**Folding camera quadcopter: product brief**

**Who and why**
- We are a start-up selling aerial inspection to farmers and roofers. Our pilots walk to the site, so the craft must travel in a shoulder bag.
- The first ten craft should be in pilots' hands eight weeks after go-ahead.

**Volume and money**
- 50 craft a year.
- Parts and bought-in work: at most 700 USD a craft. Tooling: at most 2,000 USD in all.
- The maker is a small 3D-printing workshop. Its filament printers have a 220 x 220 mm bed; anything longer is bought in.

**Size and mass**
- Folded, propellers off: within 350 x 230 x 160 mm.
- Take-off mass: at most 1.4 kg.

**Flight**
- 18 minutes of hover on one pack.
- Full thrust at least twice the weight.
- Each open arm takes a 20 N upward proof load at its motor.

**Must fit**
- Our stocked pack: three-cell lithium polymer, 11.1 V, 5,000 mAh, 138 x 46 x 28 mm, 360 g, XT60 plug.
- A 19 mm square micro camera with M12 lens. The mount must also carry a 50 g camera.
- Radios: 2.4 GHz control, 5.8 GHz video, 915 MHz telemetry.

**Use**
- Arms open and lock without tools or loose parts.
- Battery change without tools.
- Camera tilt set by hand, at least 10 degrees up and 25 down.
- The pilot can tell nose from tail at dusk.
- Motors stay dead until someone presses a switch on the craft.
- A broken arm can be replaced without replacing the body.
- Dry weather, 0 to 35 °C.

## Design

**What the brief asks of the machine**

1. **Mass decides the flight time.** The pack holds 11.1 V x 5 Ah = 55.5 Wh. Using 80% of it for 18 minutes allows 148 W. I aim for 1.2 kg and 140 W in hover. At the full 1.4 kg the same rotors would need about 176 W and fly 15 minutes, so the mass limit is no target to fill.

2. **Ten-inch propellers.** Four 254 mm discs need 57 W of ideal power at 1.2 kg (thrust^1.5 / √(2 x air density x disc area)), so 140 W assumes 41% overall efficiency. Eight-inch discs would need 72 W ideal, or 175 W, and miss the flight time. The motors stand 398 mm apart in front, 340 mm behind and 295 mm front to rear, which leaves 41 mm between the closest blade tips.

3. **Motor and supply.** I buy 2212 outrunners of 980 rpm/V. At 15 A each gives 15 x 9.74 mN·m = 0.146 N·m, for an estimated 8.5 N of thrust. Four motors draw 60 A, the full rating of the XT60 pair, and the small loads add up to 1 A, so full throttle is for short bursts only. The pack can give 30 x 5 = 150 A, and each 45 A speed controller has a threefold margin.

**Getting 398 mm of motors into a 230 mm bag**

4. **Arms that fold, and stay attached.** A fixed frame is too wide even without propellers. Arms that unplug would pack small, but they are loose parts with connectors to wear. Each arm therefore turns on one M3 screw at the body.

5. **Front arms over rear arms.** The front arms fold back 112 degrees and the rear ones forward 116, so they overlap along the body. Side by side they would add a 15 mm beam to each flank: 201 + 30 = 231 mm, too wide before any clearance. I stack them instead, with roots 56 and 37 mm above the floor.

6. **Leaning fold axes.** The open arms slope down to low motors. On upright axes a folded front arm would keep that slope and drop 31 mm, into the rear arm. Axes leaning outward by 12.5 degrees in front and 15 behind bring the folded arms within about 7 mm of level. The lean also makes thrust push each arm toward its open stop: in front, 8.5 N x 17 mm = 0.14 N·m, which offsets the motor's reaction torque.

7. **A lock without play.** With a plain pin 11 mm from the pivot, 0.2 mm of play becomes 3 mm at the motor. A sprung brass pin with a taper from 6 to 5 mm wedges the arm against its stop instead. A fingertip pushes it back, and it can't fall out. Folded, its nose rests in a countersink as a detent.

**Arms that carry wires as well as thrust**

8. **Beam.** The arms are PETG, 15 x 10 mm, with a 9 x 5 mm channel for the leads. The weakest section is the first wire slot in the top. Under the proof load it sees 20 N x 124 mm / 128 mm³ = 19 MPa, along the printed layers. A smooth tube would be stiffer, but it needs joints at both ends and still has to be cut open for the wires.

9. **Leads through the fold.** The leads leave the body by a flared window beside the root. Spare length hangs in a 7 mm pocket behind the battery bay wall, and a tie on a post keeps the pull off the plugs.

10. **Motor seat.** A warm plastic pad creeps under a screw. The motor screws therefore clamp 6 mm aluminium sleeves and a 1.9 mm aluminium plate.

11. **Standing.** The rear pads are so low that the lamp housings under them stand on the ground. Only the front arms need legs, which fold up and have a height screw in the sole.

**A body too long for the printer**

12. **Frame.** The body is about 305 mm long and doesn't fit the 220 mm bed; even laid diagonally it needs about 240 mm each way. Two glued filament halves would fit, but put a seam between the front and rear arm sockets. A mould would take more than the tooling money. I buy the frame sintered in PA12, in one piece with 2 mm walls. It holds sockets, deck, battery bay and skids.

13. **The rest stays in the shop.** To hold the cost, the frame is the only large bought-in print. Roof, chin, door, vents, arms, legs and camera parts are PETG filament prints. The headlight's bezel and lens are resin, for clean visible faces.

**Battery, air and eyes**

14. **Battery.** The pack slides in from the tail against a 10 mm foam block, and a strap holds it. The door is kept by two turn buttons, since a printed snap hook would tire. Rubber rings hold the door where it is left.

15. **Cooling.** A 30 mm fan draws air in at the side vents and blows it out of the roof. The chin, with the video and telemetry radios, has its own scoop and louvres.

16. **Electronics.** A 54 x 54 mm board feeds four XT30 sockets and fuses the small loads. The motor feeds have no fuse, because a blown one would drop the craft. The satellite receiver on the roof carries the safety switch that enables the motors.

17. **Camera and lights.** The camera tilts 15 degrees up and 30 down between friction rings. The tip lamps are red in front and green behind.

**Making**
- Frame: sintered PA12; the powder leaves by door, roof and vent openings.
- Arms: printed lying on the beam. Legs: printed on their side, so landing loads follow the layers.
- Door and vents: printed upright. Chin: on its sole. Roof: on its rear wall. Yoke: on its back.
- Lock pins: turned from C360 brass. Springs: coiled from 304 wire.
- Cross plates: laser cut from 5052 sheet and tumbled.
- Power and headlight boards: made to order. Motors, controllers, radios, camera and fasteners: bought.

**Assembly and service**
1. Melt the threaded inserts into the frame.
2. Build each arm complete with motor, controller, lamp, lock pin and, in front, leg.
3. Slide the arms into their sockets, fit pivot nuts and screws, and tie the leads to their posts.
4. Fit antennas, receiver, battery socket and power board, and plug in the motors.
5. Screw on the chin with its radios, then the yoke and camera.
6. Fit headlight, vents and flight controller; plug in the roof's leads and close it.
7. Load and strap the pack, hang the door, and fit the propellers last.

The small leads are reached by taking off the roof's four screws.

**Check against the brief**
- First ten in eight weeks: no moulds to wait for; delivery times to be tested.
- 700 USD a craft, 2,000 USD tooling: not costed; quotes must be gathered and added up before release. Printed parts without moulds, one large bought-in print and stock motors serve it.
- Folded size: met, about 310 x 201 x 138 mm. With propellers on it is about 440 mm long.
- Mass: 1.2 kg is an estimate, to be weighed. Bought parts with a listed mass come to 0.80 kg; prints, boards, leads and screws have yet to be added up, and may take 0.40 kg for my aim or 0.60 kg for the limit.
- Hover: to be tested. 44.4 Wh / 140 W gives 19 minutes, and 50 g more would use up that margin.
- Thrust: 34 N against 11.8 N, or 2.9 times the weight, by estimate; to be tested.
- 20 N proof load: not shown yet. The beam's 19 MPa is well below PETG's roughly 45 MPa, but the slot's 2 mm corners can double it, and warmth weakens the plastic. Beam and fork must both be worked out before release, then tested.
- Pack: met; the bay is 51 mm wide and 32 mm high under its ribs, and its 157 mm to the shut door takes pack and foam, 148 mm.
- Camera: the 19 mm body fits and the tilt range is met. Friction with 50 g is to be tested.
- Radios: met, one set for each band.
- Arms and battery without tools: met.
- Nose and tail at dusk: different colours fitted; range to be tested.
- Motor switch: fitted; that it keeps all four motors dead is to be tested on the first craft.
- Arm replacement: met, but the new leads need their plugs soldered or crimped on.
- Dry weather, 0 to 35 °C: to be tested, above all the warm motor pads.

**Weak spots still open:** The arms are soft. I estimate 7 mm of rise at full thrust, plus 4 mm from the socket, and a first mode near 15 Hz, so propellers must be balanced and control gains gentle. If the first craft won't fly steadily so, the beams must be made deeper. The chin clears the ground by only 4.6 mm, so a firm landing ends on it and the skids. If a drop test cracks them, the legs and rear lamp housings must grow.

design.py (build123d, millimetres) builds the pieces and their assembly, and ends with product, the parts list, where each made piece names the folder of its shop programs. Its other words: bodies: what moves as one, the first standing still; joins: how the copies of a body hold; joints: a tree, each at 0 in the pose drawn; stops: copies that meet at the end of a range; springs: their two ends; cables: drawn only; order: each copy with the way it comes from, and how far; show: about six seconds of the product at work; yearly: how many are made in a year; spec: the ratings, loads, sizes and flows of such a product; drives: what moves each axis; tools: tool points with their payload; balances: it walks, flies, swims or balances. Part 1 of 3:

FILE: design.py
"""Folding camera quadcopter with a printed airframe. +x is its right, +y its nose, z = 0 the floor."""

import functools
import math
from typing import NamedTuple

from build123d import *


SIDES = (1, -1)
LEAD_IN = 0.3
PLAY = 0.3  # round a bought part in a printed seat

# Fuselage: convex blocks, each facet through three corners on the right side
WALL = 2
FLOOR_Z = 26
TAIL_FACETS = [
    [(39.5, -78, 30), (39.5, -45, 30), (39.5, -45, 80)],
    [(39.5, -45, 30), (34.5, -21, 30), (34.5, -21, 80)],
    [(39.5, -78, 30), (29.5, -124, 30), (29.5, -124, 80)],
    [(39.5, -78, 85), (29.5, -124, 91), (8.5, -130, 107.5)],
    [(0, -50, 94), (0, -78, 100.5), (20, -78, 100.5)],
    [(0, -130, 107.5), (0, -78, 100.5), (20, -78, 100.5)],
    [(0, -130, 107.5), (0, -124, 91), (20, -124, 91)],
]
WAIST_FACETS = [
    [(34.5, -21, 46), (38.5, 60, 46), (38.5, 60, 88)],
    [(34.5, -21, 46), (38.5, 60, 46), (35.5, 60, 26)],
    [(34.5, -21, 88), (38.5, 60, 88), (37, 60, 102)],
    [(34.2, 11, 102), (36.4, 56, 102), (37.7, 56, 99)],
    [(34.2, 11, 102), (34.2, -21, 83), (35.4, 11, 99)],
    [(38.5, 72, 30), (24, 106, 30), (24, 106, 80)],
    [(0, 106, 30), (20, 106, 30), (20, 106, 80)],
]
BROW_FACETS = [
    [(43, 60, 60), (43, 110, 60), (43, 110, 80)],
    [(43, 89, 96), (43, 115, 85), (39, 114, 98)],
    [(39, 114, 98), (43, 115, 85), (12.5, 174.5, 67)],
    [(43, 89, 96), (43, 58, 88), (38, 72, 100)],
]
CROWN_FACETS = [
    [(0, 66, 121.5), (0, 124, 106.5), (20, 124, 106.5)],
    [(0, 144, 97), (0, 124, 106.5), (20, 124, 106.5)],
    [(0, 145, 96.5), (16.5, 142, 97.5), (0, 175.5, 67)],
    [(23, 80, 117.5), (25.5, 124, 106), (39, 114, 98)],
    [(25.5, 124, 106), (39, 114, 98), (13.5, 170, 71.5)],
]
CHEEK_FACETS = BROW_FACETS + CROWN_FACETS[-1:] + [
    [(36.5, 18, 60), (43, 60, 60), (43, 60, 80)],
    [(43, 60, 52), (43, 90, 52), (38, 90, 46)],
    [(0, 128, 74.5), (0, 90, 51), (20, 90, 51)],
    [(43, 115, 74), (43, 89, 55), (36, 96, 54)],
]
HOOD_FACETS = BROW_FACETS + CROWN_FACETS + [
    [(0, 66, 121.5), (0, 56, 109), (20, 56, 109)],
    [(5, 66, 121.5), (23, 80, 117.5), (33, 58, 103)],
    [(0, 175, 66.5), (0, 128, 74), (20, 128, 74)],
]
ROOF_Y = (-50, 56)
RIM_LINE = [(ROOF_Y[0], 87.5), (-42, 87.5), (-21, 83), (11, 102), (ROOF_Y[1], 102)]
RIM_DEPTH = 3
HATCH = [(24, -47), (24, -41), (31, -38), (31, 43), (23, 46), (23, 53)]
RECESS = 0.9  # depth of the sunk panels, and width of their bevels
TAIL_GROOVE = [(2.5, -126), (7.5, -126), (14.5, -83), (7, -86), (3.5, -94), (4.5, -106)]
TAIL_PANEL = [(-54, 90), (-79, 87), (-122, 92.5), (-124, 102), (-77, 97.5)]
HOOD_GROOVE = [(11, 73), (19, 78), (15, 118), (11, 118)]
CHEEK_PANEL = [(80, 71), (103, 71), (89, 58.5)]
STRAKE = [(-19, [(34, 47), (35, 45), (33.5, 43.5)]), (56, [(37.5, 49.5), (40.5, 45.5), (36.5, 40.5)])]  # y and section at each end
SKID, SKID_X = [(-66, FLOOR_Z), (-61, 5), (-51, 5), (-38, FLOOR_Z)], (6.5, 9.5)  # with the chin they carry the folded craft, clear of the antenna

DECK_Z, DECK_Y = 62, (-66, 100)
DECK_TOP = DECK_Z + WALL
# The bay takes packs up to 50 x 31 x 155; a foam block makes up the length of a shorter one and sets the balance
BAY_HALF, BAY_WALL, BAY_FUNNEL, BULKHEAD_Y = 25.5, 1, (-69, -40), 63
RIB_X, RIB_W, RIB_H = 11, 5, 2
FINGER_NOTCH, NOTCH_Y = 20, -70
BATTERY, BATTERY_PAD = (46, 138, 28), 10
BATTERY_Z, BATTERY_END = FLOOR_Z + WALL, BULKHEAD_Y - BATTERY_PAD - BATTERY[1]
STRAP_W, STRAP_T, STRAP_BAR, STRAP_BARS = 12, 1, 3, [(-56, DECK_Z + 0.5), (-59, FLOOR_Z - 4)]
XT60, XT60_FLANGE, XT60_PITCH = (15.6, 8.2), (34, 4, 16), 25  # XT60E panel socket
XT60_MOUTH, XT60_DEPTH, XT60_GRIP = 6, 8, 14
BRACKET_T, BRACKET_X = 3, (-10, 38)
PLUG_AT = (14, DECK_Y[0] + BRACKET_T, DECK_TOP + PLAY + XT60_FLANGE[2] / 2)
PLUG_SCREWS = [(PLUG_AT[0] + s * XT60_PITCH / 2, DECK_Y[0], PLUG_AT[2]) for s in SIDES]
BALANCE_X, BALANCE_PLUG = -16, (12.3, 7.5, 4)  # JST XH, four ways
STACK_Y, STACK_PITCH = 14, 30.5  # flight stack, M3 on a 30.5 mm square
STACK_HOLES = [(x * STACK_PITCH / 2, y * STACK_PITCH / 2) for x in SIDES for y in SIDES]
BOARD_Z, BOARD_SIZE, BOARD_T, BOARD_CORNER = 69, (54, 54), 1.6, 3
BATTERY_PADS = [(-5, -22), (5, -22)]  # plus, minus
XT30, XT30_PITCH, XT30_BASE, XT30_NOSE, XT30_MATED = (5.2, 10.2), 5, 4, 10, 17.7  # XT30 upright socket and its plug
MOTOR_SOCKET = (23, 19.5)  # mirrored to each corner
MOTOR_PADS = [(MOTOR_SOCKET[0], MOTOR_SOCKET[1] - s * XT30_PITCH / 2) for s in SIDES]  # plus, minus
LAMP_SOCKET, HEADLIGHT_SOCKET = (23, 7), (9, 23)  # mirrored likewise
LAMP_PITCH = 1.25  # the lamp sockets are JST GH, the other small ones JST SH
FAN_SOCKET, VIDEO_SOCKET, CONTROLLER_SOCKET, CAMERA_SOCKET = (-22.5, 0), (22.5, 0), (0, 23), (15.9, 23)
SPACER_H, DAMPER_H = 15, 2
CONTROLLER_Z = BOARD_Z + BOARD_T + SPACER_H + DAMPER_H
RECEIVER, RECEIVER_AT = (20, 26, 5), (-14.5, -27.5, DECK_TOP - 0.6)
# Behind each wall of the bay lies a pocket, open at the top, where the arm leads hang in a bight when the arms fold
POCKET_X, POCKET_Y = (BAY_HALF + BAY_WALL, 33.5), (-38, 58)
WIRE_WINDOW = [(-3, 19, 9), (-0.1, 19, 9), (2, 13, 7.5), (4, 13, 7.5), (8.5, 15, 8.5)]  # flared both ways: depth from the pocket, length, height
WINDOW_BEAD = 2.6  # the waist meets a rear window at a slant: that side runs straight through, and the leads slide over a round bead
POST_X, POST_W, HARNESS_W, HARNESS_Z = (27.7, 31.4), 4.4, 13.8, DECK_TOP + 2.4  # a tie holds the leads of both arms to this post

# Roof panel: y, half width and height of the rim, half width and height of the top
ROOF_ROWS = [(-49.7, 37, 87.5, 31, 94), (-42, 38.3, 87.5, 31, 93), (-21, 34, 83, 26, 90), (11, 34, 102, 28, 108.5), (50, 35.8, 102, 31, 108.5),
    (55.7, 32, 102, 29, 108.5)]
ROOF_WALL = 1.8
ROOF_SCREWS = [(s * x, y, z) for x, y, z in ((29, -46, 87.5), (28, 51, 102)) for s in SIDES]
ROOF_SEAT = 3.5
FAN_Y, FAN_SIZE, FAN_T, FAN_PITCH = -29, 30, 10, 24  # 30 mm fan, holes on a 24 mm square
PLINTH_Z = 98.7
ROOF_LIP = (22, 14, 3.5, 4.7)  # half widths of foot and crest, height, length
FAN_Z = PLINTH_Z - ROOF_WALL - FAN_T
FAN_SCREWS = [(s * FAN_PITCH / 2, FAN_Y + s * FAN_PITCH / 2) for s in SIDES]
PUCK_Y, PUCK_D, PUCK_H, PUCK_TAPE = 28, 52, 15, 1
PUCK_SLOT_Y = 1

# Headlight, outlines in plan
BEZEL = [(0, 145.5), (16.5, 142.5), (27, 122), (29, 87.5), (36.3, 84.5), (37.8, 113.5), (12.4, 169), (0, 171)]
LAMP_WINDOW = [(0, 150), (16, 147), (29.8, 119.5), (31, 100), (34.4, 98.5), (35.4, 115), (12, 166), (4, 167), (9.5, 158.5), (15.6, 155), (30.2, 123.5),
    (29.2, 123.5), (15.9, 150.8), (0, 154)]
LIGHT_WELL = [(0, 148), (16.2, 145.5), (28.2, 121.5), (30.5, 97), (35.3, 95.5), (36.4, 113.5), (15.5, 159.5), (0, 160)]
BEZEL_T, LENS_T, WELL_DEPTH = 1.2, 1.2, 4.8
NOSE_SCREW = Plane((0, 165.5, 76.3), x_dir=(1, 0, 0), z_dir=(0, 0.7, 0.72))
STRIP_SIZE, STRIP_T, STRIP_LEAD_X = (34, 5), 1, -14
STRIP_ENDS = [(31.2, 120), (18, 148)]

# Side vents and whips
VENT = [(61, 86), (66.5, 76), (124.5, 76), (124.5, 79.5), (113, 83), (108, 88.5), (89, 94)]  # its point is cut square
VENT_WINDOW = [(66, 85), (68.5, 78), (111.5, 78), (111, 83), (106.5, 87), (89, 92)]
VENT_SINK, VENT_PROUD = 1, 0.8
VENT_SLOT_Y, VENT_PITCH, VENT_SLOT_W = 69.5, 5, 2.4
VENT_SLOT_TOPS = (84.5, 86, 87.5, 89, 90.5, 89.5, 88, 86.5, 83)
WHIP_FOOT, WHIP_WAY, WHIP_LENGTH = (38.5, 63, 112), (8, -28, 29), 41
WHIP_PROP, WHIP_PROP_WAY = (37.3, 64.5, 109.5), (-4, 0, -15)  # the cone that carries each boss down to the rim
STUB_AT = (40.5, 109, 73)

# Tail door, in side view when shut
DOOR_PIVOT = (-114.5, 86)
DOOR_SEAT = [(-110.5, 80), (-99, 71), (-94.5, FLOOR_Z)]
DOOR_FACE = [(-103.5, 61), (-101.5, FLOOR_Z)]
DOOR_HALF, KNUCKLE_R, FLANGE_T = 27.5, 3.5, 2
DOOR_AJAR, DOOR_OPEN = 35, 105
DOOR_SLOTS, DOOR_PITCH, DOOR_SLOT_W = 12, 4.3, 2.1
# Door, buttons and camera turn on bushes, against O-rings that are squeezed by a fifth to a quarter
DOOR_ROOM, RING_ROOM = 1.2, 1.5  # for cords of 1.5 and 2 mm
DOOR_GAP, DOOR_BUSH = 0.3, 4
DOOR_SEAT_X = DOOR_HALF + DOOR_GAP - DOOR_ROOM
DOOR_FLANGE = [(30, 20), (30, 27), (32, 31), (32, 37), (35, 40.5), (35, 46), (34.5, 71), (31.5, 81)]  # seen from behind
BUTTON_AT, BUTTON_T, BUTTON_HUB = (36, -96.8, 33.5), DOOR_BUSH - RING_ROOM, 3.7
BUTTON_REACH, BUTTON_OPEN, BUTTON_SHUT = 7, -40, 122  # shut, it has passed over its top and leans on the door's shoulder

# Chin
CHIN_Z, CHIN_SOLE = 4.6, 2.4
CHIN_FACETS = [
    [(0, 83, CHIN_Z), (0, 118, CHIN_Z), (20, 118, CHIN_Z)],
    [(0, 83, CHIN_Z), (0, 30, 17), (20, 30, 17)],
    [(0, 119, 3), (0, 105, 26), (20, 105, 26)],
    [(38, 55, 19), (38, 88, 19), (33.5, 88, 3)],
    [(38, 55, 19), (38, 88, 19), (34, 88, 26)],
    [(38, 88, 19), (32, 119, 3), (24, 105, 25)],
    [(38, 55, 19), (32, 30, 19), (31.5, 30, 26)],
]
CHIN_PANEL = [(44, 26), (52, 21), (86, 21), (92, 26)]
CHIN_REAR, CHIN_FRONT, CHIN_WALL = 30, 118, 1.6
CHIN_SCREWS = [(s * x, y) for x, y in ((20, 96), (26, 70)) for s in SIDES]
ROD_X, ROD_Z, ROD_D, ROD_LENGTH = 26, 21.5, 8, 78
LOLLIPOP_AT, LOLLIPOP_D, LOLLIPOP_H, LOLLIPOP_X = (-22, 2, 11.7), 18, 11, -14.5  # its head, and the x of its bulkhead
SMA_D, SMA_LENGTH, SMA_WALL = 6.35, 9, 6  # SMA bulkhead, 1/4-36 UNS
ANTENNA_X = (ROD_X, -ROD_X, LOLLIPOP_X)
SCOOP_W, LOUVRE, LOUVRE_PITCH = 42, (4, 24), 18  # air comes in at the front, passes the radios and leaves by the floor window or the louvres
TRANSMITTER_Y, TRANSMITTER_Z = 90, 12.6
RADIO, RADIO_AT = (24, 30, 6), (0, 60, 15.6)
TRANSMITTER_HOLES = [(10 * x, 10 * y) for x in SIDES for y in SIDES]  # M2 on a 20 mm square

# Camera
CAMERA_PIVOT = (0, 138, 42.5)
CAMERA_TILT, CAMERA_UP, CAMERA_DOWN = -5, 15, -30
CAMERA_HALF, CAMERA_HIGH, CAMERA_BACK, CAMERA_SEAM, CAMERA_NOSE = 18, 16.5, 13, 15, 28
CAMERA_SCREWS, CAMERA_SEAT = [(13, 11.5), (-13, -11.5)], 2
CAMERA_BODY, CAMERA_FOAM = (CAMERA_SEAM - 8, CAMERA_SEAM + 6), 1.4  # a 2 mm foam ring presses the camera on its seat
YOKE_IN, YOKE_OUT, YOKE_BACK = 21.5, 26, 119
TILT_GAP, TILT_SEAT_X, TILT_RING = 0.5, YOKE_IN - RING_ROOM, (7, 2)
TILT_BUSH = YOKE_OUT - TILT_SEAT_X
YOKE_FRONT, YOKE_INNER = [(150.5, 35), (144, 53), (128, 67.5)], [(123, 60), (130, 49), (132, 34)]  # the cheek's two arcs
YOKE_TOP, YOKE_FOOT = [(YOKE_BACK, 66), (YOKE_BACK, 60)], [(125, 29.5), (YOKE_BACK, 29.5), (YOKE_BACK, 22), (133, 22)]
YOKE_SCREWS, YOKE_SEAT = [(s * 6, 34) for s in SIDES], 3.6


class Arm(NamedTuple):
    pivot: tuple  # x, y on the right side
    motor: tuple  # x, y, and z of the pad's top
    lean: float  # of the fold axis, outward
    way: int  # 1 folds anticlockwise from above
    fold: float
    tie: float  # from the pivot to the speed controller's middle
    socket: tuple  # outline, along the arm and toward the side that it folds to


FRONT = Arm((45.5, 69), (199, 147, 30), 12.5, -1, 112, 73, ((16.5, -10.4), (16.5, 9.5), (-12, 15), (-18, 10), (-6, -10.4)))
REAR = Arm((44, -49), (170, -147, 11), 15, 1, 116, 62, ((16.5, -10.4), (16.5, 8.5), (-27, 16.5), (-29, 13), (-5, -10.4)))
CORNERS = [(FRONT, 1), (FRONT, -1), (REAR, 1), (REAR, -1)]
ARM_W, ARM_H, ARM_CHAMFER = 15, 10, 1.5
CHANNEL = (9, 5)
WIRE_ENTRY = [(11, 8), (16, 3), (18, 0), (24, 0), (24, 4.5), (22, 6), (22, 8)]  # flared mouth of the channel, along the arm and toward the side that it folds to
CHANNEL_FROM, WINDOW_FROM_PIVOT = 18, 19
SLOT_SIZE, SLOT_CORNER, SLOT_FROM_TIE, SLOT_FROM_MOTOR = (8, 7.4), 2, 21, 24
PAD_R, PAD_H = 15, 10
MOTOR_SLEEVE, MOTOR_SEAT, SLEEVE_PRESS = 4.5, 6, 0.05  # the motor screws clamp metal sleeves, so they stay tight in a warm pad
# A wave washer, sunk in the lower cheek, keeps the root against the upper one, as the thrust does; the fork's play lies under the root
ROOT_GAP, FORK_LEAD_IN, WASHER_D, WASHER_T, WASHER_SINK = 0.3, 0.6, 7, 0.5, 0.4
WASHER_Z = -ARM_H / 2 - ROOT_GAP - WASHER_SINK
CHEEK_TOP, CHEEK_SLOPE, CHEEK_BOTTOM, CHEEK_LEDGE, BOSS_BOTTOM = 9.4, 5, -8, 2.5, -10.4
PIVOT_SEAT = 7.5
# Lock: a sprung taper pin in the open arm drops into a seat in the lower cheek; a fingertip pushes it back
LOCK_R, LOCK_D, LOCK_BORE, LOCK_TIP_D, LOCK_DISH = 11, 6, 6.2, 5, 9
LOCK_LENGTH, LOCK_TAPER, LOCK_STROKE = 8.6, 2.8, 3
LOCK_RELIEF = 0.4  # the open seat is wider toward the stop, so the taper bears on one flank and wedges the arm against the stop
LOCK_RAMP, LOCK_NOSE_R = 30, 2  # the nose is a rounded cone: the fingertip lifts the taper clear, and the arm's swing cams the pin on in
LOCK_RAMP_FOOT = (LOCK_NOSE_R * math.sin(math.radians(LOCK_RAMP)), LOCK_NOSE_R * (1 - math.cos(math.radians(LOCK_RAMP))))
LOCK_NOSE = LOCK_RAMP_FOOT[1] + (LOCK_TIP_D / 2 - LOCK_RAMP_FOOT[0]) * math.tan(math.radians(LOCK_RAMP))
LOCK_PARKED = 1.8  # folded, the pin stays this much further in: only its nose is seated, as a detent that a pull on the arm overcomes
LOCK_Z = -ARM_H / 2 - LOCK_STROKE
LOCK_POCKET_D, LOCK_POCKET = 4, 4.3
SPRING_D, SPRING_WIRE, SPRING_COILS, SPRING_FREE, SPRING_FITTED = 3.6, 0.4, 6, 10, LOCK_POCKET + LOCK_STROKE
LAMP_X, LAMP_Z, LAMP_FACE, LENS_SPIGOT = 11, -5.5, 16.5, 3
# Leg: its screw presses it against the far lug, through a spring washer and a sleeve that slides in the near one
LEG_PIVOT, LEG_LEAN, LEG_W, LEG_T, LEG_PLAY = (0, -10.2), 10, 7, 6, 0.3
LUG_NEAR, LUG_FAR, LEG_NUT_Y, LEG_SLEEVE, LEG_WASHER = 7, 11, 9.4, (3.5, 4), 0.5
LEG_RAISED = 87
LEG_FOLD = LEG_RAISED + LEG_LEAN
LEG_LENGTH = (FRONT.motor[2] + LEG_PIVOT[1]) / math.cos(math.radians(LEG_LEAN))
FOOT_LENGTH, FOOT_SINK, FOOT_PITCH = 12, 0.5, 0.5  # a screw in the sole makes the leg up to 7 longer
ESC_SIZE, SLEEVE_T, ESC_SEAT = (28, 13, 4.2), 0.3, 0.4

# Motor: 2212 outrunner, M3 pairs 16 and 19 mm apart, M5 propeller stud
MOTOR_D, BASE_H, BELL_Z, BELL_TOP, STUD_Z = 27.5, 6.5, 7, 29, 33
STATOR_D, STATOR_Z, STATOR_H, TUBE_D = 22, 9, 12, 9
TOOTH_W, FLUX_RING_T = 1.8, 1.3  # the bell's skirt is a steel ring that closes the magnets' flux
FLUX_RING_BORE, FLUX_RING_TOP = MOTOR_D - 2 * FLUX_RING_T, STATOR_Z + STATOR_H + 0.5
LEAD_Z = 4
BEARING_Z = (1.5, STATOR_Z + STATOR_H - 3)
MOTOR_HOLES = [(r * math.cos(math.radians(a)), r * math.sin(math.radians(a))) for r, a in ((8, 45), (9.5, 135), (8, 225), (9.5, 315))]
PLATE_T, EAR_R, EAR_W, PLATE_HUB, PLATE_BORE = 1.9, 17, 7, 23, 8  # stock sheet of 0.075 inch
HUB_D, HUB_H = 13, 7
# Blade sections: radius, chord, leading edge ahead of the axis, pitch angle, thickness
BLADE = [(4, 9.5, 4.5, 18, 4), (12, 12, 6, 22, 3.6), (22, 14, 7.5, 26, 3), (33, 20.5, 9, 25, 2.6), (46, 26, 10.5, 22, 2.4), (62, 26.5, 11.5, 17, 2.2),
    (82, 24.5, 11, 13, 1.9), (102, 19.5, 9.5, 10.5, 1.5), (118, 14, 7, 9, 1.2), (127, 7.5, 3.5, 8, 0.9)]
BLADE_RISE = 3.5  # of the tips over the root
PROPELLER_ANGLES = (152, 37, 38, 121)
SPINS = (1, -1, -1, 1)  # 1 turns anticlockwise from above


def unit(degrees):
    return Vector(math.cos(math.radians(degrees)), math.sin(math.radians(degrees)))


def both_halves(half):
    """A whole outline from its right half."""
    return half + [(-x, y) for x, y in reversed(half) if x]


def sided(point, side):
    return Vector(side * point[0], point[1], point[2])


def facing(origin, way):
    return Location(Plane(origin, z_dir=way))


def pad_place(arm, side):
    """Top of the motor pad: level, x pointing away from the body."""
    out = Vector(arm.motor[0] - arm.pivot[0], arm.motor[1] - arm.pivot[1])
    return Location(Plane(sided(arm.motor, side), x_dir=sided(tuple(out), side), z_dir=(0, 0, 1)))


def arm_place(arm, side):
    """Middle of the arm's root: z is the fold axis, x runs down the beam to the edge of the pad."""
    edge = (pad_place(arm, 1) * Pos(-PAD_R, 0, -PAD_H / 2)).position
    lean = math.radians(arm.lean)
    root = Vector(*arm.pivot, edge.Z + (edge.X - arm.pivot[0]) * math.tan(lean))
    return Location(Plane(sided(tuple(root), side), x_dir=sided(tuple(edge - root), side), z_dir=(side * math.sin(lean), 0, math.cos(lean))))


def pad_on_arm(arm, side=1):
    return arm_place(arm, side).inverse() * pad_place(arm, side)


def facet_plane(corners, side, inside):
    a, b, c = (sided(p, side) for p in corners)
    normal = (b - a).cross(c - a).normalized()
    return Plane(a, z_dir=normal if normal.dot(a - Vector(inside)) > 0 else -normal)


def faceted(facets, inside, y, z, wall=0):
    """The block that the facets and their mirror images enclose round the point inside, each set in by wall, between the limits y and z."""
    block = Solid.make_box(120, y[1] - y[0], z[1] - z[0], Plane((-60, y[0], z[0])))
    for corners in facets:
        for side in SIDES:
            plane = facet_plane(corners, side, inside).offset(-wall)
            if any(plane.z_dir.dot(Vector(v) - plane.origin) > 1e-4 for v in block.vertices()):
                block = block.split(plane, Keep.BOTTOM)
    return block


def tail(wall=0):
    return faceted(TAIL_FACETS, (0, -70, 60), (-135, -6), (FLOOR_Z + wall, 115), wall)


def waist(wall=0):
    return faceted(WAIST_FACETS, (0, 30, 60), (-34, 110), (FLOOR_Z + wall, RIM_LINE[-1][1] - wall), wall)


def cheek(wall=0):
    return faceted(CHEEK_FACETS, (0, 80, 70), (12, 140), (46 + wall, 98 - wall), wall)


def hood(wall=0):
    return faceted(HOOD_FACETS, (0, 100, 90), (ROOF_Y[1] + wall, 158 if wall else 180), (60, 125), wall)


def crown(depth):
    """All that lies deeper than depth under the top of the hood."""
    return faceted(CROWN_FACETS, (0, 100, 90), (60, 180), (50, 125), depth)


def brow(depth):
    """All that lies deeper than depth under the faces that carry the vents."""
    return faceted(BROW_FACETS[:3:2], (0, 100, 90), (50, 140), (60, 110), depth)


def grown(outline, margin):
    """The outline with every side moved out by margin."""
    points = [Vector(p) for p in outline]
    sides = list(zip(points, points[1:] + points[:1]))
    turn = math.copysign(90, sum(a.cross(b).Z for a, b in sides))
    normals = [(b - a).normalized().rotate(Axis.Z, -turn) for a, b in sides]
    return [p + (m + n) * margin / (1 + m.dot(n)) for p, m, n in zip(points, normals[-1:] + normals, normals)]


def prism(plane, outline, start, end, grow=0):
    """An outline on plane, grown by a margin and extruded from start to end along the normal."""
    with BuildPart() as part:
        with BuildSketch(plane.offset(start)):
            Polygon(*grown(outline, grow), align=None)
        extrude(amount=end - start)
    return part.part


def pair(shape):
    """A feature of the right side and its mirror image."""
    return [shape, shape.mirror(Plane.YZ)]


def block(x, y, z):
    return Solid.make_box(x[1] - x[0], y[1] - y[0], z[1] - z[0], Plane((x[0], y[0], z[0])))


def rod(d, start, way, length):
    return Solid.make_cylinder(d / 2, length, Plane(start, z_dir=way))


def bore(d, start, way, depth):
    """A hole with its lead-in, to be subtracted."""
    mouth = Solid.make_cone(d / 2 + LEAD_IN, d / 2, LEAD_IN, Plane(start, z_dir=way))
    return rod(d, start, way, depth) + mouth


def recess(facet, view, outline):
    """A sunk panel with bevelled sides, in a facet of the right side; its outline is drawn on the plane view."""
    plane = facet_plane(facet, 1, (0, 0, 60))
    rim = [tuple(plane.to_local_coords(plane.intersect(Axis(view.from_local_coords(p), view.z_dir))))[:2] for p in outline]
    with BuildPart() as part:
        for height in (-RECESS, LEAD_IN):
            with BuildSketch(plane.offset(height)):
                Polygon(*grown(rim, height), align=None)
        loft(ruled=True)
    return part.part


def strip_place(side):
    """A headlight board on the floor of the light well."""
    floor = facet_plane(CROWN_FACETS[-1], 1, (0, 100, 90)).offset(-WELL_DEPTH)
    a, b = (floor.intersect(Axis((x, y, 0), (0, 0, 1))) for x, y in STRIP_ENDS)
    return Location(Plane(sided(tuple((a + b) / 2), side), x_dir=sided(tuple(b - a), side), z_dir=sided(tuple(floor.z_dir), side)))


def door_tangent():
    """Where the door's upper face leaves its knuckle, in side view."""
    reach = Vector(DOOR_FACE[0]) - Vector(DOOR_PIVOT)
    return Vector(DOOR_PIVOT) + reach.normalized().rotate(Axis.Z, -math.degrees(math.acos(KNUCKLE_R / reach.length))) * KNUCKLE_R


def socket(arm):
    """The fork that holds a right arm; its lower cheek is the wider, and has the nut's boss under it."""
    wider = [(s, t + CHEEK_LEDGE * (k in (1, 2))) for k, (s, t) in enumerate(arm.socket)]
    with BuildPart() as part:
        with BuildSketch(Plane.XY.offset(CHEEK_BOTTOM)):
            Polygon(*[(s, arm.way * t) for s, t in arm.socket], align=None)
        extrude(amount=24)
        split(bisect_by=Plane((0, 0, CHEEK_TOP)).rotated((0, CHEEK_SLOPE, 0)), keep=Keep.BOTTOM)
        chamfer([e for e in part.edges() if e.length > 15 and e.center().X > 0 and e.center().Z > 0 and abs(e.tangent_at(0.5).Z) < 0.5], 1)
        with BuildSketch(Plane.XY.offset(CHEEK_BOTTOM)):
            Polygon(*[(s, arm.way * t) for s, t in wider], align=None)
        extrude(amount=-CHEEK_BOTTOM - ARM_H / 2 - ROOT_GAP)
        with BuildSketch(Plane.XY.offset(BOSS_BOTTOM)):
            Circle(4.6)
        extrude(amount=CHEEK_BOTTOM - BOSS_BOTTOM + 1)
    return arm_place(arm, 1) * part.part


def socket_room(arm):
    """What a right arm sweeps between its two stops, and the holes for pivot and lock."""
    slot, half, mouth = (ARM_H + ROOT_GAP) / 2, ARM_W / 2, arm.socket[0][0]
    along, across = unit(arm.fold), unit(arm.fold + 90)
    sweep_corners = [Vector(0, -half), Vector(45, -half), unit(arm.fold / 2) * 60, along * 45 + across * half, across * half]
    waist_z = LOCK_Z + LOCK_NOSE
    flank = [(LOCK_DISH / 2, CHEEK_BOTTOM), (LOCK_TIP_D / 2, waist_z), (LOCK_D / 2, waist_z + LOCK_TAPER)]
    seat = [(0, CHEEK_BOTTOM), *[(r + LOCK_RELIEF / 2, z) for r, z in flank], (0, waist_z + LOCK_TAPER)]
    foot_r, foot_z, shoulder_z = LOCK_RAMP_FOOT[0], LOCK_Z + LOCK_PARKED + LOCK_RAMP_FOOT[1], waist_z + LOCK_PARKED
    detent = [(0, CHEEK_BOTTOM), (foot_r, CHEEK_BOTTOM), (foot_r, foot_z), (LOCK_TIP_D / 2, shoulder_z), (0, shoulder_z)]
    with BuildPart() as part:
        with BuildSketch(Plane.XY.offset(-ROOT_GAP / 2)):
            Polygon(*[(p.X, arm.way * p.Y) for p in sweep_corners], align=None)
            Circle(half + PLAY)
        extrude(amount=slot, both=True)
        lead_in = [(mouth - FORK_LEAD_IN, slot), (mouth + FORK_LEAD_IN, slot + 2 * FORK_LEAD_IN)]
        with Locations((0, 0, -ROOT_GAP / 2)):
            add(prism(Plane.XZ, lead_in + [(s, -z) for s, z in reversed(lead_in)], arm.way * half, -arm.way * ARM_W))
        Cylinder(1.6, 30)
        add(rod(WASHER_D + 2 * PLAY, (0, 0, WASHER_Z), (0, 0, 1), 1))
        add(rod(6.2, (0, 0, PIVOT_SEAT), (0, 0, 1), 5))
        with BuildSketch(Plane.XY.offset(CHEEK_BOTTOM)):
            RegularPolygon(2.9, 6, major_radius=False)
        extrude(amount=-6)
        with Locations(unit(arm.way * arm.fold) * LOCK_R):
            add(turned(*detent))
        # the open seat runs out as a slot, so the arm slides in with its pin and the print's error in radius does no harm
        with Locations((LOCK_R, -arm.way * LOCK_RELIEF / 2)):
            add([turned(*seat), prism(Plane.YZ, both_halves(seat[1:-1]), 0, mouth + 1 - LOCK_R)])
    return arm_place(arm, 1) * part.part


def wire_window(arm):
    """Middle of the window beside a right socket, opposite the folded arm's wire entry."""
    root = arm_place(arm, 1).position
    return Vector(POCKET_X[1] + 3, root.Y + arm.way * WINDOW_FROM_PIVOT, root.Z + 1.8)


def shell():
    """The hollow fuselage with its deck, bulkhead and battery bay."""
    with BuildPart() as room:
        add([tail(WALL), waist(WALL), cheek(WALL), hood(WALL)])
        rim = [(y, z - RIM_DEPTH) for y, z in RIM_LINE]
        add(prism(Plane.YZ, [(ROOF_Y[0] - WALL, rim[0][1]), *rim[1:-1], (ROOF_Y[1] + WALL, rim[-1][1]), (ROOF_Y[1] + WALL, 130), (ROOF_Y[0] - WALL, 130)], -50,
            50), mode=Mode.SUBTRACT)
        deck = block((-50, 50), DECK_Y, (DECK_Z, DECK_TOP))
        for y in ((POCKET_Y[0], STACK_Y - POST_W / 2), (STACK_Y + POST_W / 2, POCKET_Y[1])):
            deck -= pair(block((POCKET_X[0], 50), y, (DECK_Z, DECK_TOP)))
        add(deck, mode=Mode.SUBTRACT)
        add(block((-50, 50), (BULKHEAD_Y, BULKHEAD_Y + WALL), (FLOOR_Z, DECK_Z + 1)), mode=Mode.SUBTRACT)
        side = [(BAY_HALF, BULKHEAD_Y + 1), (BAY_HALF, BAY_FUNNEL[1]), (38, BAY_FUNNEL[0])]
        add(pair(prism(Plane.XY, side + [(x + BAY_WALL, y) for x, y in reversed(side)], FLOOR_Z, DECK_Z)), mode=Mode.SUBTRACT)
        ribs = [(0, DECK_Z), (12, DECK_Z - RIB_H), (BULKHEAD_Y, DECK_Z - RIB_H), (BULKHEAD_Y, DECK_Z)]
        add(pair(prism(Plane.YZ, ribs, RIB_X, RIB_X + RIB_W)), mode=Mode.SUBTRACT)  # they keep the battery's front end down
        add(pair(block((POCKET_X[1], 50), (26, 86), (45, DECK_Z + 6))), mode=Mode.SUBTRACT)  # backing of the sockets
        add(pair(prism(Plane.XY, [(POCKET_X[1], -22), (POCKET_X[1], -39), (31.5, -42), (31.5, -53), (38, -68), (50, -68), (50, -22)], FLOOR_Z, 50)), mode=Mode.SUBTRACT)
        add(pair(block((DOOR_HALF + DOOR_GAP, 50), (DOOR_PIVOT[0] - 5, DOOR_PIVOT[0] + 5), (78, 100))), mode=Mode.SUBTRACT)  # door bearings
        add(prism(Plane.XY, both_halves([(0, 143), (15, 140), (25, 121), (27, 85), (42, 81), (42, 115), (16, 172), (0, 174)]), 66, 120) - crown(WELL_DEPTH + 1.4),
            mode=Mode.SUBTRACT)  # backing of the headlight
        add(pair(prism(Plane.YZ, VENT, 30, 50, 1) - brow(WALL + 0.6)), mode=Mode.SUBTRACT)  # backing of the vents
    with BuildPart() as part:
        add([tail(), waist(), cheek(), hood()])
        add(pair(Solid.make_loft([Wire.make_polygon([(x, y, z) for x, z in section]) for y, section in STRAKE], ruled=True)))
        add(pair(Solid.make_cone(3, 5.5, 15, Plane(WHIP_PROP, z_dir=WHIP_PROP_WAY))))
        add(room.part, mode=Mode.SUBTRACT)
    return part.part


@functools.cache
def make_frame():
    # Sintered in PA12 because it is longer than the filament printer's bed
    with BuildPart() as part:
        add(shell())

        # roof opening, with a boss at each screw
        with BuildSketch(Plane.YZ):
            Polygon(*RIM_LINE, (ROOF_Y[1], 130), (ROOF_Y[0], 130), align=None)
        extrude(amount=50, both=True, mode=Mode.SUBTRACT)
        with BuildSketch(Plane.XY.offset(76)):
            Polygon(*both_halves(HATCH), align=None)
        extrude(amount=40, mode=Mode.SUBTRACT)
        with Locations(*ROOF_SCREWS):
            Cylinder(3.8, 7, align=(Align.CENTER, Align.CENTER, Align.MAX))
            CounterSinkHole(1.5, 1.5 + LEAD_IN, 5.5, 90)

        # door opening: the lip under the tail is the door's open stop
        pivot = Vector(DOOR_PIVOT)
        stop = [pivot + (p - pivot).rotate(Axis.Z, -DOOR_OPEN) for p in (door_tangent(), Vector(DOOR_FACE[0]))]
        with BuildSketch(Plane.YZ):
            Polygon((-140, 20), (-140, 88), (-123, 88), *DOOR_SEAT, (DOOR_SEAT[-1][0], 20), align=None)
        extrude(amount=50, both=True, mode=Mode.SUBTRACT)
        with BuildSketch(Plane.YZ):
            Polygon(stop[0], stop[1], DOOR_SEAT[0], align=None)
        extrude(amount=DOOR_HALF + DOOR_GAP, both=True, mode=Mode.SUBTRACT)
        add(pair(rod(7.8, (DOOR_HALF + DOOR_GAP, *DOOR_PIVOT), (1, 0, 0), 2.5)))
        add(rod(3.3, (-40, *DOOR_PIVOT), (1, 0, 0), 80), mode=Mode.SUBTRACT)
        add(pair(rod(5, (DOOR_SEAT_X + DOOR_BUSH - 0.3, *DOOR_PIVOT), (1, 0, 0), 5)), mode=Mode.SUBTRACT)
        add(pair(rod(2 * BUTTON_HUB, BUTTON_AT, (0, 1, 0), 9)))
        add(pair(Solid.make_cone(BUTTON_HUB, 1, 7, Plane(Vector(BUTTON_AT) + (0, 9, 0), z_dir=(0, 1, 0)))))
        add(pair(bore(3, BUTTON_AT, (0, 1, 0), 7)), mode=Mode.SUBTRACT)

        # arm sockets
        for arm in (FRONT, REAR):
            add(pair(socket(arm) & block((POCKET_X[1], 80), (-100, 100), (0, 100))))
            add(pair(socket_room(arm) & block((POCKET_X[1] + 1, 100), (-100, 100), (0, 100))), mode=Mode.SUBTRACT)
            window, (_, mouth_long, mouth_high) = wire_window(arm), WIRE_WINDOW[0]
            for depth, long, high in WIRE_WINDOW:
                ahead = (mouth_long - long) / 2 if arm is REAR else 0
                with BuildSketch(Plane.YZ.offset(POCKET_X[1] + depth)):
                    with Locations((window.Y + ahead / 2, window.Z)):
                        RectangleRounded(long + ahead, high, 2.5)
            add(pair(loft(ruled=True, mode=Mode.PRIVATE)), mode=Mode.SUBTRACT)
            if arm is REAR:
                with Locations(*[(side * POCKET_X[1], window.Y + mouth_long / 2, window.Z) for side in SIDES]):
                    Cylinder(WINDOW_BEAD / 2, mouth_high + 1)
        root = arm_place(FRONT, 1).position
        add(pair(prism(Plane.XZ, [(37.3, root.Z - 3), (38.5, root.Z - 4.5), (50, root.Z - 6), (50, root.Z + 7), (37.3, root.Z + 7)], -50, -15)),
            mode=Mode.SUBTRACT)  # groove for the folded arm

        # sunk panels
        for facet, view, outline in ((TAIL_FACETS[5], Plane.XY, TAIL_GROOVE), (TAIL_FACETS[3], Plane.YZ, TAIL_PANEL), (CROWN_FACETS[0], Plane.XY, HOOD_GROOVE),
                                     (BROW_FACETS[0], Plane.YZ, CHEEK_PANEL)):
            add(pair(recess(facet, view, outline)), mode=Mode.SUBTRACT)

        # headlight seat and light well
        add(prism(Plane.XY, both_halves(BEZEL), 66, 120) - crown(BEZEL_T + LENS_T), mode=Mode.SUBTRACT)
        add(prism(Plane.XY, both_halves(LIGHT_WELL), 66, 120) - crown(WELL_DEPTH), mode=Mode.SUBTRACT)
        add(pair(strip_place(1) * rod(5.2, (STRIP_LEAD_X, 0, 0.5), (0, 0, -1), 5)), mode=Mode.SUBTRACT)
        add(rod(1.8, NOSE_SCREW.origin, -NOSE_SCREW.z_dir, 11), mode=Mode.SUBTRACT)
        add(rod(9, (0, 138, 68), (0, 0, 1), 10), mode=Mode.SUBTRACT)  # camera lead

        # vent seats and antenna bosses
        add(pair(prism(Plane.YZ, VENT, 30, 50, 0.2) - brow(VENT_SINK)), mode=Mode.SUBTRACT)
        add(pair(prism(Plane.YZ, VENT_WINDOW, 37, 50)), mode=Mode.SUBTRACT)
        whip = Plane(WHIP_FOOT, z_dir=WHIP_WAY)
        add(pair(Location(whip) * turned((0, 0), (3.2, 0), (3.7, -0.6), (4.3, -9), (2.4, -19), (0, -19))))
        add(pair(bore(4.1, WHIP_FOOT, -whip.z_dir, 8)) + pair(rod(3.2, WHIP_FOOT, -whip.z_dir, 22)), mode=Mode.SUBTRACT)
        add(rod(3.1, STUB_AT, (1, 0, 0), 6), mode=Mode.SUBTRACT)

        # neck for the camera yoke, bosses for chin and board, bracket for the battery socket, posts for the arm leads
        add(block((-11, 11), (105, YOKE_BACK), (28, 40)))
        add([bore(4, (x, YOKE_BACK, z), (0, -1, 0), 7) for x, z in YOKE_SCREWS], mode=Mode.SUBTRACT)
        with Locations(*[facing((x, y, FLOOR_Z), (0, 0, -1)) for x, y in CHIN_SCREWS]):
            Cylinder(4.2, 8, align=(Align.CENTER, Align.CENTER, Align.MAX))
            CounterSinkHole(2, 2 + LEAD_IN, 6.5, 90)
        with Locations(*[(x, STACK_Y + y, BOARD_Z) for x, y in STACK_HOLES]):
            Cylinder(4, BOARD_Z - DECK_Z, align=(Align.CENTER, Align.CENTER, Align.MAX))
            CounterSinkHole(2, 2 + LEAD_IN, 6.6, 90)
        top = PLUG_AT[2] + XT60_FLANGE[2] / 2
        add(block(BRACKET_X, (DECK_Y[0], PLUG_AT[1]), (DECK_Z, top)))
        add(prism(Plane.YZ, [(PLUG_AT[1], DECK_TOP), (PLUG_AT[1], top), (PLUG_AT[1] + 14, DECK_TOP)], BRACKET_X[0], BRACKET_X[0] + WALL))
        with BuildSketch(Plane(PLUG_AT, x_dir=(1, 0, 0), z_dir=(0, -1, 0))):
            Rectangle(XT60[0] + 2 * PLAY, XT60[1] + 2 * PLAY)
            with GridLocations(XT60_PITCH, 0, 2, 1):
                Circle(1.7)
        extrude(amount=BRACKET_T, mode=Mode.SUBTRACT)
        add(pair(block(POST_X, (STACK_Y - POST_W / 2, STACK_Y + POST_W / 2), (DECK_Z, BOARD_Z))))

        # the receiver's seat, windows for wires and air, and the notch by which finger and thumb take the battery
        with Locations(RECEIVER_AT):
            Box(RECEIVER[0] + 2 * PLAY, RECEIVER[1] + 2 * PLAY, WALL, align=(Align.CENTER, Align.CENTER, Align.MIN), mode=Mode.SUBTRACT)
        with BuildSketch(Plane.XY.offset(DECK_Z)):
            with Locations((10, FAN_Y), (0, STACK_Y)):
                RectangleRounded(20, 26, 4)
            with Locations((0, 86)):
                RectangleRounded(36, 20, 4)
            with Locations((0, STRAP_BARS[0][0])):
                Rectangle(2 * SKID_X[0], 9)
        extrude(amount=WALL, mode=Mode.SUBTRACT)
        with BuildSketch(Plane.XY.offset(FLOOR_Z)):
            with Locations((0, 86)):
                RectangleRounded(26, 28, 4)
            with Locations((0, NOTCH_Y)):
                RectangleRounded(FINGER_NOTCH, 40, 4, align=(Align.CENTER, Align.MAX))
        extrude(amount=WALL, mode=Mode.SUBTRACT)

        # skids, and the two bars that the strap goes round
        with BuildSketch(Plane.YZ.offset(SKID_X[0])) as skid:
            Polygon(*SKID, align=None)
            fillet(skid.vertices().group_by(Axis.Y)[0], 4)
        add(pair(extrude(amount=SKID_X[1] - SKID_X[0], mode=Mode.PRIVATE)))
        add([rod(STRAP_BAR, (-SKID_X[0] - 1, *at), (1, 0, 0), 2 * SKID_X[0] + 2) for at in STRAP_BARS])
    return part.part

def arm_body(arm, side):
    """Along x from its pivot. Built as a right arm and mirrored for the left, where only the motor's holes keep their hand."""
    pad = pad_on_arm(arm)
    length = pad.position.X
    with BuildPart() as head:
        with BuildSketch(Plane.XZ):
            Polygon((0, 0), (PAD_R, 0), (PAD_R, -PAD_H + 3.5), (PAD_R - 2.5, -PAD_H), (0, -PAD_H), align=None)
        revolve(axis=Axis.Z)
        with BuildSketch(Plane.YZ.offset(9)):  # lamp housing; the rear ones stand on the floor
            with Locations((0, LAMP_Z)):
                Rectangle(12, -2 * LAMP_Z)
            chamfer(vertices(), 1.5)
        extrude(amount=LAMP_FACE - 9)
        if arm is FRONT:  # lugs for the leg; the beam's underside runs on through them
            with BuildSketch(Plane.XZ.offset(-LUG_FAR)):
                Polygon((-6, -PAD_H + 1), (-6, -PAD_H - 5), (3.5, -PAD_H - 5), (6.5, -PAD_H + 1), align=None)
            extrude(amount=LUG_FAR + LUG_NEAR)
    with BuildPart() as head_room:
        add([bore(MOTOR_SLEEVE - SLEEVE_PRESS, (x, side * y, 0), (0, 0, -1), PAD_H) for x, y in MOTOR_HOLES])
        add([rod(6.2, (x, side * y, -MOTOR_SEAT), (0, 0, -1), 10) for x, y in MOTOR_HOLES])
        add([rod(6, (LAMP_X, 0, LAMP_Z), (1, 0, 0), 10), rod(8.2, (LAMP_FACE - LENS_SPIGOT, 0, LAMP_Z), (1, 0, 0), 5)])
        add(prism(Plane.YZ, both_halves([(1.9, -6), (1.9, -4.2), (0, -2.3)]), -PAD_R - 3, LAMP_X))  # lamp leads under a gable
        if arm is FRONT:  # the leg's slot ends in its two stops
            hub = Vector(LEG_PIVOT)
            shoulder, roof = hub + unit(LEG_LEAN) * LEG_T / 2, hub + unit(180 - LEG_RAISED) * LEG_T / 2
            corner = hub + unit((LEG_LEAN + 180 - LEG_RAISED) / 2) * LEG_T / 2
            with BuildSketch(Plane.XZ.offset(-LEG_W / 2)):
                Polygon(shoulder, shoulder + unit(LEG_LEAN - 90) * 10, (-24, -22), roof + unit(270 - LEG_RAISED) * 25, roof, corner, align=None)
                with Locations(hub):
                    Circle(LEG_T / 2 + LEG_PLAY)
            extrude(amount=LEG_W + LEG_PLAY)
            with BuildSketch(Plane.XZ):  # behind the lugs the slot is wider, and runs into the motor screws' wells
                Polygon(roof + unit(270 - LEG_RAISED) * 4.5, roof + unit(270 - LEG_RAISED) * 25, (-24, -22), (-4.5, -22), align=None)
            extrude(amount=LEG_W / 2 + 1, both=True)
            add([rod(2.2, (hub.X, 0, hub.Y), (0, 1, 0), PAD_R), rod(LEG_SLEEVE[0] + 0.2, (hub.X, 0, hub.Y), (0, -1, 0), PAD_R),
                rod(5.6, (hub.X, -LUG_NEAR, hub.Y), (0, -1, 0), PAD_R)])
            with BuildSketch(Plane.XZ.offset(-LEG_NUT_Y)):  # the nut's pocket
                with Locations(hub):
                    RegularPolygon(2.1, 6, major_radius=False, rotation=30)
            extrude(amount=-PAD_R)
    with BuildPart() as trim:
        add([block((-25, 25), (-20, 20), (-PAD_H - 10, -PAD_H)), rod(2 * PAD_R, (0, 0, 0), (0, 0, 1), 10)])
        with BuildSketch():
            for angle in (45, 135):
                SlotCenterToCenter(2 * EAR_R, EAR_W + 4, rotation=angle)
        extrude(amount=10)
    with BuildPart() as part:
        with BuildSketch():
            Circle(ARM_W / 2)
            Rectangle(length - 6, ARM_W, align=(Align.MIN, Align.CENTER))
        extrude(amount=ARM_H / 2, both=True)
        chamfer([e for e in part.edges().filter_by(Plane.XY) if e.center().X < length - 7], ARM_CHAMFER)
        add(pad * trim.part, mode=Mode.SUBTRACT)
        add(pad * head.part)
        add(pad * head_room.part, mode=Mode.SUBTRACT)
        if arm is FRONT:
            split(bisect_by=Plane.XY.offset(-ARM_H / 2))

        # wire channel, its entry on the side that folds in, and three slots in the top
        with BuildSketch(Plane.YZ.offset(CHANNEL_FROM)):
            Rectangle(*CHANNEL)
            chamfer(vertices(), 1)
        extrude(amount=length - PAD_R - CHANNEL_FROM - 1, mode=Mode.SUBTRACT)
        with BuildSketch():
            Polygon(*[(s, arm.way * t) for s, t in WIRE_ENTRY], align=None)
        extrude(amount=CHANNEL[1] / 2, both=True, mode=Mode.SUBTRACT)
        with BuildSketch():
            with Locations(*[(arm.tie + s * SLOT_FROM_TIE, 0) for s in SIDES]):
                RectangleRounded(*SLOT_SIZE, SLOT_CORNER)
            with Locations((length - SLOT_FROM_MOTOR, 0)):
                RectangleRounded(SLOT_SIZE[0], CHANNEL[0], SLOT_CORNER)
        extrude(amount=ARM_H, mode=Mode.SUBTRACT)
        with Locations((arm.tie, 0, ARM_H / 2)):
            Box(ESC_SIZE[0] + 3, ARM_W, 2 * ESC_SEAT, mode=Mode.SUBTRACT)

        # pivot hole, and the bore of the lock pin
        with Locations((0, 0, ARM_H / 2)):
            CounterSinkHole(1.6, 1.6 + LEAD_IN, ARM_H, 90)
        add(bore(LOCK_BORE, (LOCK_R, 0, -ARM_H / 2), (0, 0, 1), LOCK_LENGTH), mode=Mode.SUBTRACT)
        if side < 0:
            mirror(about=Plane.XZ, mode=Mode.REPLACE)
    return part.part


def make_front_right_arm():
    return arm_body(FRONT, 1)


def make_front_left_arm():
    return arm_body(FRONT, -1)


def make_rear_right_arm():
    return arm_body(REAR, 1)


def make_rear_left_arm():
    return arm_body(REAR, -1)


def make_lock_pin():
    """Its nose is at z = 0, the spring's pocket at the top."""
    with BuildPart() as part:
        with BuildSketch(Plane.XZ):
            with BuildLine():
                Polyline(LOCK_RAMP_FOOT, (LOCK_TIP_D / 2, LOCK_NOSE), (LOCK_D / 2, LOCK_NOSE + LOCK_TAPER), (LOCK_D / 2, LOCK_LENGTH - LEAD_IN),
                    (LOCK_D / 2 - LEAD_IN, LOCK_LENGTH), (0, LOCK_LENGTH), (0, 0))
                TangentArc((0, 0), LOCK_RAMP_FOOT, tangent=(1, 0))
            make_face()
        revolve(axis=Axis.Z)
        with Locations((0, 0, LOCK_LENGTH)):
            Hole(LOCK_POCKET_D / 2, LOCK_POCKET)
    return part.part


def make_lock_spring():
    with BuildPart() as part:
        with BuildSketch():
            Circle(SPRING_D / 2)
            Circle(SPRING_D / 2 - SPRING_WIRE, mode=Mode.SUBTRACT)
        extrude(amount=SPRING_FITTED)
    return part.part


def make_leg():
    """Hangs along -z from its pivot; the sole is level when it leans on its stop."""
    sole = [(s * LEG_T / 2, -LEG_LENGTH - s * LEG_T / 2 * math.tan(math.radians(LEG_LEAN))) for s in SIDES]
    with BuildPart() as part:
        with BuildSketch(Plane.XZ):
            Polygon((-LEG_T / 2, 0), (LEG_T / 2, 0), *sole, align=None)
            chamfer(vertices().sort_by(Axis.Y)[:2], 0.5)
            Circle(LEG_T / 2)
            Circle(1.1, mode=Mode.SUBTRACT)
        extrude(amount=LEG_W / 2, both=True)
        chamfer(part.edges().filter_by(Plane.XZ).filter_by(lambda e: e.length > 10), 0.4)
        with Locations(facing((0, 0, -LEG_LENGTH), (0, 0, -1))):  # pilot hole of the foot screw
            Hole(1.3, FOOT_LENGTH + 2)
    return part.part


def make_cross_plate():
    with BuildPart() as part:
        with BuildSketch():
            Circle(PLATE_HUB / 2)
            for angle in (45, 135):
                SlotCenterToCenter(2 * EAR_R, EAR_W, rotation=angle)
            fillet(vertices().filter_by(lambda v: math.hypot(v.X, v.Y) < PLATE_HUB / 2 + 0.1 and min(abs(v.X), abs(v.Y)) > 1), 3)
            Circle(PLATE_BORE / 2, mode=Mode.SUBTRACT)
            with Locations(*MOTOR_HOLES):
                Circle(1.6, mode=Mode.SUBTRACT)
            with PolarLocations(EAR_R, 4, 45):
                Circle(1.5, mode=Mode.SUBTRACT)
        extrude(amount=PLATE_T)
    return part.part


def make_tip_lens():
    """Cap over the lamp; its spigot stands on z = 0."""
    with BuildPart() as part:
        for z, flats in ((LENS_SPIGOT, 9.5), (LENS_SPIGOT + 4.4, 8)):
            with BuildSketch(Plane.XY.offset(z)):
                RegularPolygon(flats / 2, 6, major_radius=False)
        loft()
        Cylinder(3.9, LENS_SPIGOT, align=(Align.CENTER, Align.CENTER, Align.MIN))
        chamfer(part.edges().sort_by(Axis.Z)[0], LEAD_IN)
        Cylinder(2.8, LENS_SPIGOT + 3.4, align=(Align.CENTER, Align.CENTER, Align.MIN), mode=Mode.SUBTRACT)
    return part.part


def make_roof_panel():
    def arch(y, rim, low, top, high, wall=0):
        return Wire.make_polygon([(x, y, z) for x, z in both_halves([(rim - 1.5 * wall, low - wall), (rim - 1.5 * wall, low + 1), (top - wall / 2, high - wall)])])

    inner = [(ROOF_ROWS[0][0] + ROOF_WALL, *ROOF_ROWS[0][1:]), *ROOF_ROWS[1:-1], (ROOF_ROWS[-1][0] - ROOF_WALL, *ROOF_ROWS[-1][1:])]
    with BuildPart() as part:
        add(Solid.make_loft([arch(*row) for row in ROOF_ROWS], ruled=True))
        for z, wide, long in ((89, 48, 40), (PLINTH_Z, 33.5, 33.5)):  # fan plinth
            with BuildSketch(Plane((0, FAN_Y, z))):
                RectangleRounded(wide, long, 2.5)
        loft()
        (front, *_, top), (foot, crest, high, long) = ROOF_ROWS[-1], ROOF_LIP
        for z, half, thick in ((top, foot, long), (top + high, crest, 1.2)):  # lip against the hood
            with BuildSketch(Plane((0, front, z))):
                Rectangle(2 * half, thick, align=(Align.CENTER, Align.MAX))
        loft()
        add(Solid.make_loft([arch(*row, ROOF_WALL) for row in inner], ruled=True), mode=Mode.SUBTRACT)
        with BuildSketch(Plane((0, FAN_Y, FAN_Z - 2))):
            RectangleRounded(FAN_SIZE + 0.6, FAN_SIZE + 0.6, 2)
        extrude(amount=FAN_T + 2, mode=Mode.SUBTRACT)
        add(block((-14, 14), (FAN_Y, FAN_Y + FAN_SIZE / 2 + 3.5), (FAN_Z, PLINTH_Z - 5.3)), mode=Mode.SUBTRACT)  # lead-in of the fan's pocket
        with BuildSketch(Plane((0, FAN_Y, PLINTH_Z))):  # grille
            Circle(14)
            Circle(8.3, mode=Mode.SUBTRACT)
            with PolarLocations(11, 3, -90):
                Rectangle(9, 2.2, mode=Mode.SUBTRACT)
            with GridLocations(FAN_PITCH, FAN_PITCH, 2, 2):
                Circle(1.15)
        extrude(amount=-3, mode=Mode.SUBTRACT)
        with BuildSketch(Plane((0, PUCK_SLOT_Y, 95))):
            SlotOverall(12, 4.5)
        extrude(amount=15, mode=Mode.SUBTRACT)
        with Locations(*ROOF_SCREWS):
            Cylinder(3.4, 5, align=(Align.CENTER, Align.CENTER, Align.MIN))
            Hole(1.3, 10)
        add([rod(4.6, (x, y, z + ROOF_SEAT), (0, 0, 1), 6) for x, y, z in ROOF_SCREWS], mode=Mode.SUBTRACT)
    return part.part


def make_door():
    """Built shut."""
    top, knee, foot = DOOR_SEAT
    flange = [(top[0] - 1.6, top[1] - 1.4), (knee[0] - FLANGE_T, knee[1] - 1), (foot[0] - FLANGE_T, FLOOR_Z)]
    bulge = [(top[0] - 2.4, top[1] - 3.2), DOOR_FACE[0], DOOR_FACE[1]]
    low = [(flange[0][0] + 0.4, flange[0][1]), (flange[1][0] + 1.5, DOOR_FACE[0][1]), (flange[2][0] + 0.4, FLOOR_Z)]
    with BuildPart() as part:
        with BuildSketch(Plane.YZ):
            Polygon(door_tangent(), *DOOR_FACE, foot, knee, top, (DOOR_PIVOT[0] + KNUCKLE_R, DOOR_PIVOT[1]), align=None)
            with Locations(DOOR_PIVOT):
                Circle(KNUCKLE_R)
        extrude(amount=DOOR_HALF, both=True)
        add(prism(Plane.YZ, [*DOOR_SEAT, *reversed(flange)], -40, 40) & prism(Plane.XZ, both_halves(DOOR_FLANGE), 80, 130))
        shoulders = [Wire.make_polygon([(x, y, z) for y, z in (*outer, foot, knee, top)]) for x, outer in ((DOOR_HALF, bulge), (DOOR_HALF + 2.5, low))]
        add(pair(Solid.make_loft(shoulders, ruled=True)))
        with BuildSketch(Plane.XZ.offset(90)):
            with Locations((0, 53.5)), GridLocations(DOOR_PITCH, 0, DOOR_SLOTS, 1):
                Rectangle(DOOR_SLOT_W, 47)
            with Locations((0, 77)), GridLocations(DOOR_PITCH, 0, DOOR_SLOTS, 1):
                Circle(DOOR_SLOT_W / 2)
        extrude(amount=30, mode=Mode.SUBTRACT)
        with BuildSketch(Plane.XZ.offset(98)):  # the slots run out as grooves over the foot rail
            with Locations((0, FLOOR_Z + 2)), GridLocations(DOOR_PITCH, 0, DOOR_SLOTS, 1):
                Rectangle(DOOR_SLOT_W, 4)
        extrude(amount=10, mode=Mode.SUBTRACT)
        with Locations(*[facing((side * DOOR_HALF, *DOOR_PIVOT), (side, 0, 0)) for side in SIDES]):
            CounterBoreHole(1.5, KNUCKLE_R + 0.2, DOOR_HALF - DOOR_SEAT_X, 6.5)
    return part.part


def make_door_button():
    with BuildPart() as part:
        with BuildSketch():
            hub, tip = BUTTON_HUB, 2.4
            touch = unit(math.degrees(math.acos((hub - tip) / BUTTON_REACH)))
            Circle(hub)
            with Locations((BUTTON_REACH, 0)):
                Circle(tip)
            flank = [touch * hub, touch * tip + (BUTTON_REACH, 0)]
            Polygon(*[(p.X, -p.Y) for p in flank], *reversed(flank), align=None)
        extrude(amount=BUTTON_T)
        chamfer(part.edges().group_by(Axis.Z)[0], LEAD_IN)  # rides up on the door's flange
        Hole(1.65, BUTTON_T)
    return part.part


@functools.cache
def make_right_vent():
    with BuildPart() as part:
        with BuildSketch(Plane.YZ.offset(30)):
            Polygon(*VENT, align=None)
            for k, top in enumerate(VENT_SLOT_TOPS):
                with Locations((VENT_SLOT_Y + k * VENT_PITCH, 78.5)):
                    Rectangle(VENT_SLOT_W, top - 78.5, align=(Align.CENTER, Align.MIN), mode=Mode.SUBTRACT)
        extrude(amount=20)
        add(brow(-VENT_PROUD), mode=Mode.INTERSECT)
        add(brow(VENT_SINK), mode=Mode.SUBTRACT)
    return part.part


def make_left_vent():
    with BuildPart() as part:
        add(make_right_vent().mirror(Plane.YZ))
    return part.part


def make_headlight_bezel():
    with BuildPart() as part:
        add(prism(Plane.XY, both_halves(BEZEL), 66, 120, -0.25))
        add(crown(0), mode=Mode.INTERSECT)
        add(crown(BEZEL_T), mode=Mode.SUBTRACT)
        add(prism(Plane.XY, both_halves(LAMP_WINDOW), 60, 120, 0.15), mode=Mode.SUBTRACT)
        with Locations(NOSE_SCREW):
            Hole(1.2, 4)
            Cylinder(2.3, 2, align=(Align.CENTER, Align.CENTER, Align.MIN), mode=Mode.SUBTRACT)
    return part.part


def make_headlight_lens():
    with BuildPart() as part:
        add(prism(Plane.XY, both_halves(BEZEL), 66, 120, -0.25) & crown(BEZEL_T))
        add(prism(Plane.XY, both_halves(LAMP_WINDOW), 66, 120) & crown(0.1))
        add(crown(BEZEL_T + LENS_T), mode=Mode.SUBTRACT)
        with Locations(NOSE_SCREW):
            Hole(1.2, 5)
    return part.part


def make_chin():
    inside = (0, 80, 18)
    with BuildPart() as part:
        add(faceted(CHIN_FACETS, inside, (CHIN_REAR, CHIN_FRONT), (0, FLOOR_Z)))
        add(faceted(CHIN_FACETS, inside, (CHIN_REAR + SMA_WALL, CHIN_FRONT - 4), (CHIN_Z + CHIN_SOLE, FLOOR_Z + 1), CHIN_WALL), mode=Mode.SUBTRACT)
        with BuildSketch(Plane((0, TRANSMITTER_Y, CHIN_Z + CHIN_SOLE), x_dir=(1, 0, 0), z_dir=(0, -1, 0))):
            RectangleRounded(SCOOP_W, FLOOR_Z, 3, align=(Align.CENTER, Align.MIN))
        extrude(amount=TRANSMITTER_Y - CHIN_FRONT, mode=Mode.SUBTRACT)
        with BuildSketch():
            with Locations((0, RADIO_AT[1])), GridLocations(LOUVRE_PITCH, 0, 3, 1):
                SlotOverall(LOUVRE[1], LOUVRE[0], rotation=90)
        extrude(amount=FLOOR_Z, mode=Mode.SUBTRACT)
        add(pair(prism(Plane.YZ, CHIN_PANEL, 30, 45) - faceted(CHIN_FACETS[4:5], inside, (CHIN_REAR, 125), (0, FLOOR_Z + 1), 0.6)), mode=Mode.SUBTRACT)
        for x, y in CHIN_SCREWS:
            add(rod(9, (x, y, 0), (0, 0, 1), FLOOR_Z) & faceted(CHIN_FACETS, inside, (CHIN_REAR, 125), (0, FLOOR_Z), 0.5))
            add([rod(3.6, (x, y, 0), (0, 0, 1), FLOOR_Z), rod(6.4, (x, y, 0), (0, 0, 1), FLOOR_Z - 3)], mode=Mode.SUBTRACT)
        for x, y in TRANSMITTER_HOLES:  # posts, so that air passes both faces of the transmitter
            add(rod(5.6, (x, TRANSMITTER_Y + y, 0), (0, 0, 1), TRANSMITTER_Z) & faceted(CHIN_FACETS, inside, (CHIN_REAR, 125), (0, FLOOR_Z), 0.5))
            add(rod(1.8, (x, TRANSMITTER_Y + y, TRANSMITTER_Z), (0, 0, -1), 5.6), mode=Mode.SUBTRACT)
        rail = block((RADIO[0] / 2 - 5, RADIO[0] / 2 + 1.6), (RADIO_AT[1] - RADIO[1] / 2 - 1, RADIO_AT[1] + RADIO[1] / 2), (0, RADIO_AT[2] + 1))
        add(pair(rail & faceted(CHIN_FACETS, inside, (CHIN_REAR, 125), (0, FLOOR_Z), 0.5)))  # the telemetry radio's seat
        with Locations(RADIO_AT):
            Box(RADIO[0] + 2 * PLAY, RADIO[1] + 2 * PLAY, RADIO[2], align=(Align.CENTER, Align.CENTER, Align.MIN), mode=Mode.SUBTRACT)
        add([bore(6.7, (x, CHIN_REAR, ROD_Z), (0, 1, 0), SMA_LENGTH) for x in ANTENNA_X], mode=Mode.SUBTRACT)
    return part.part
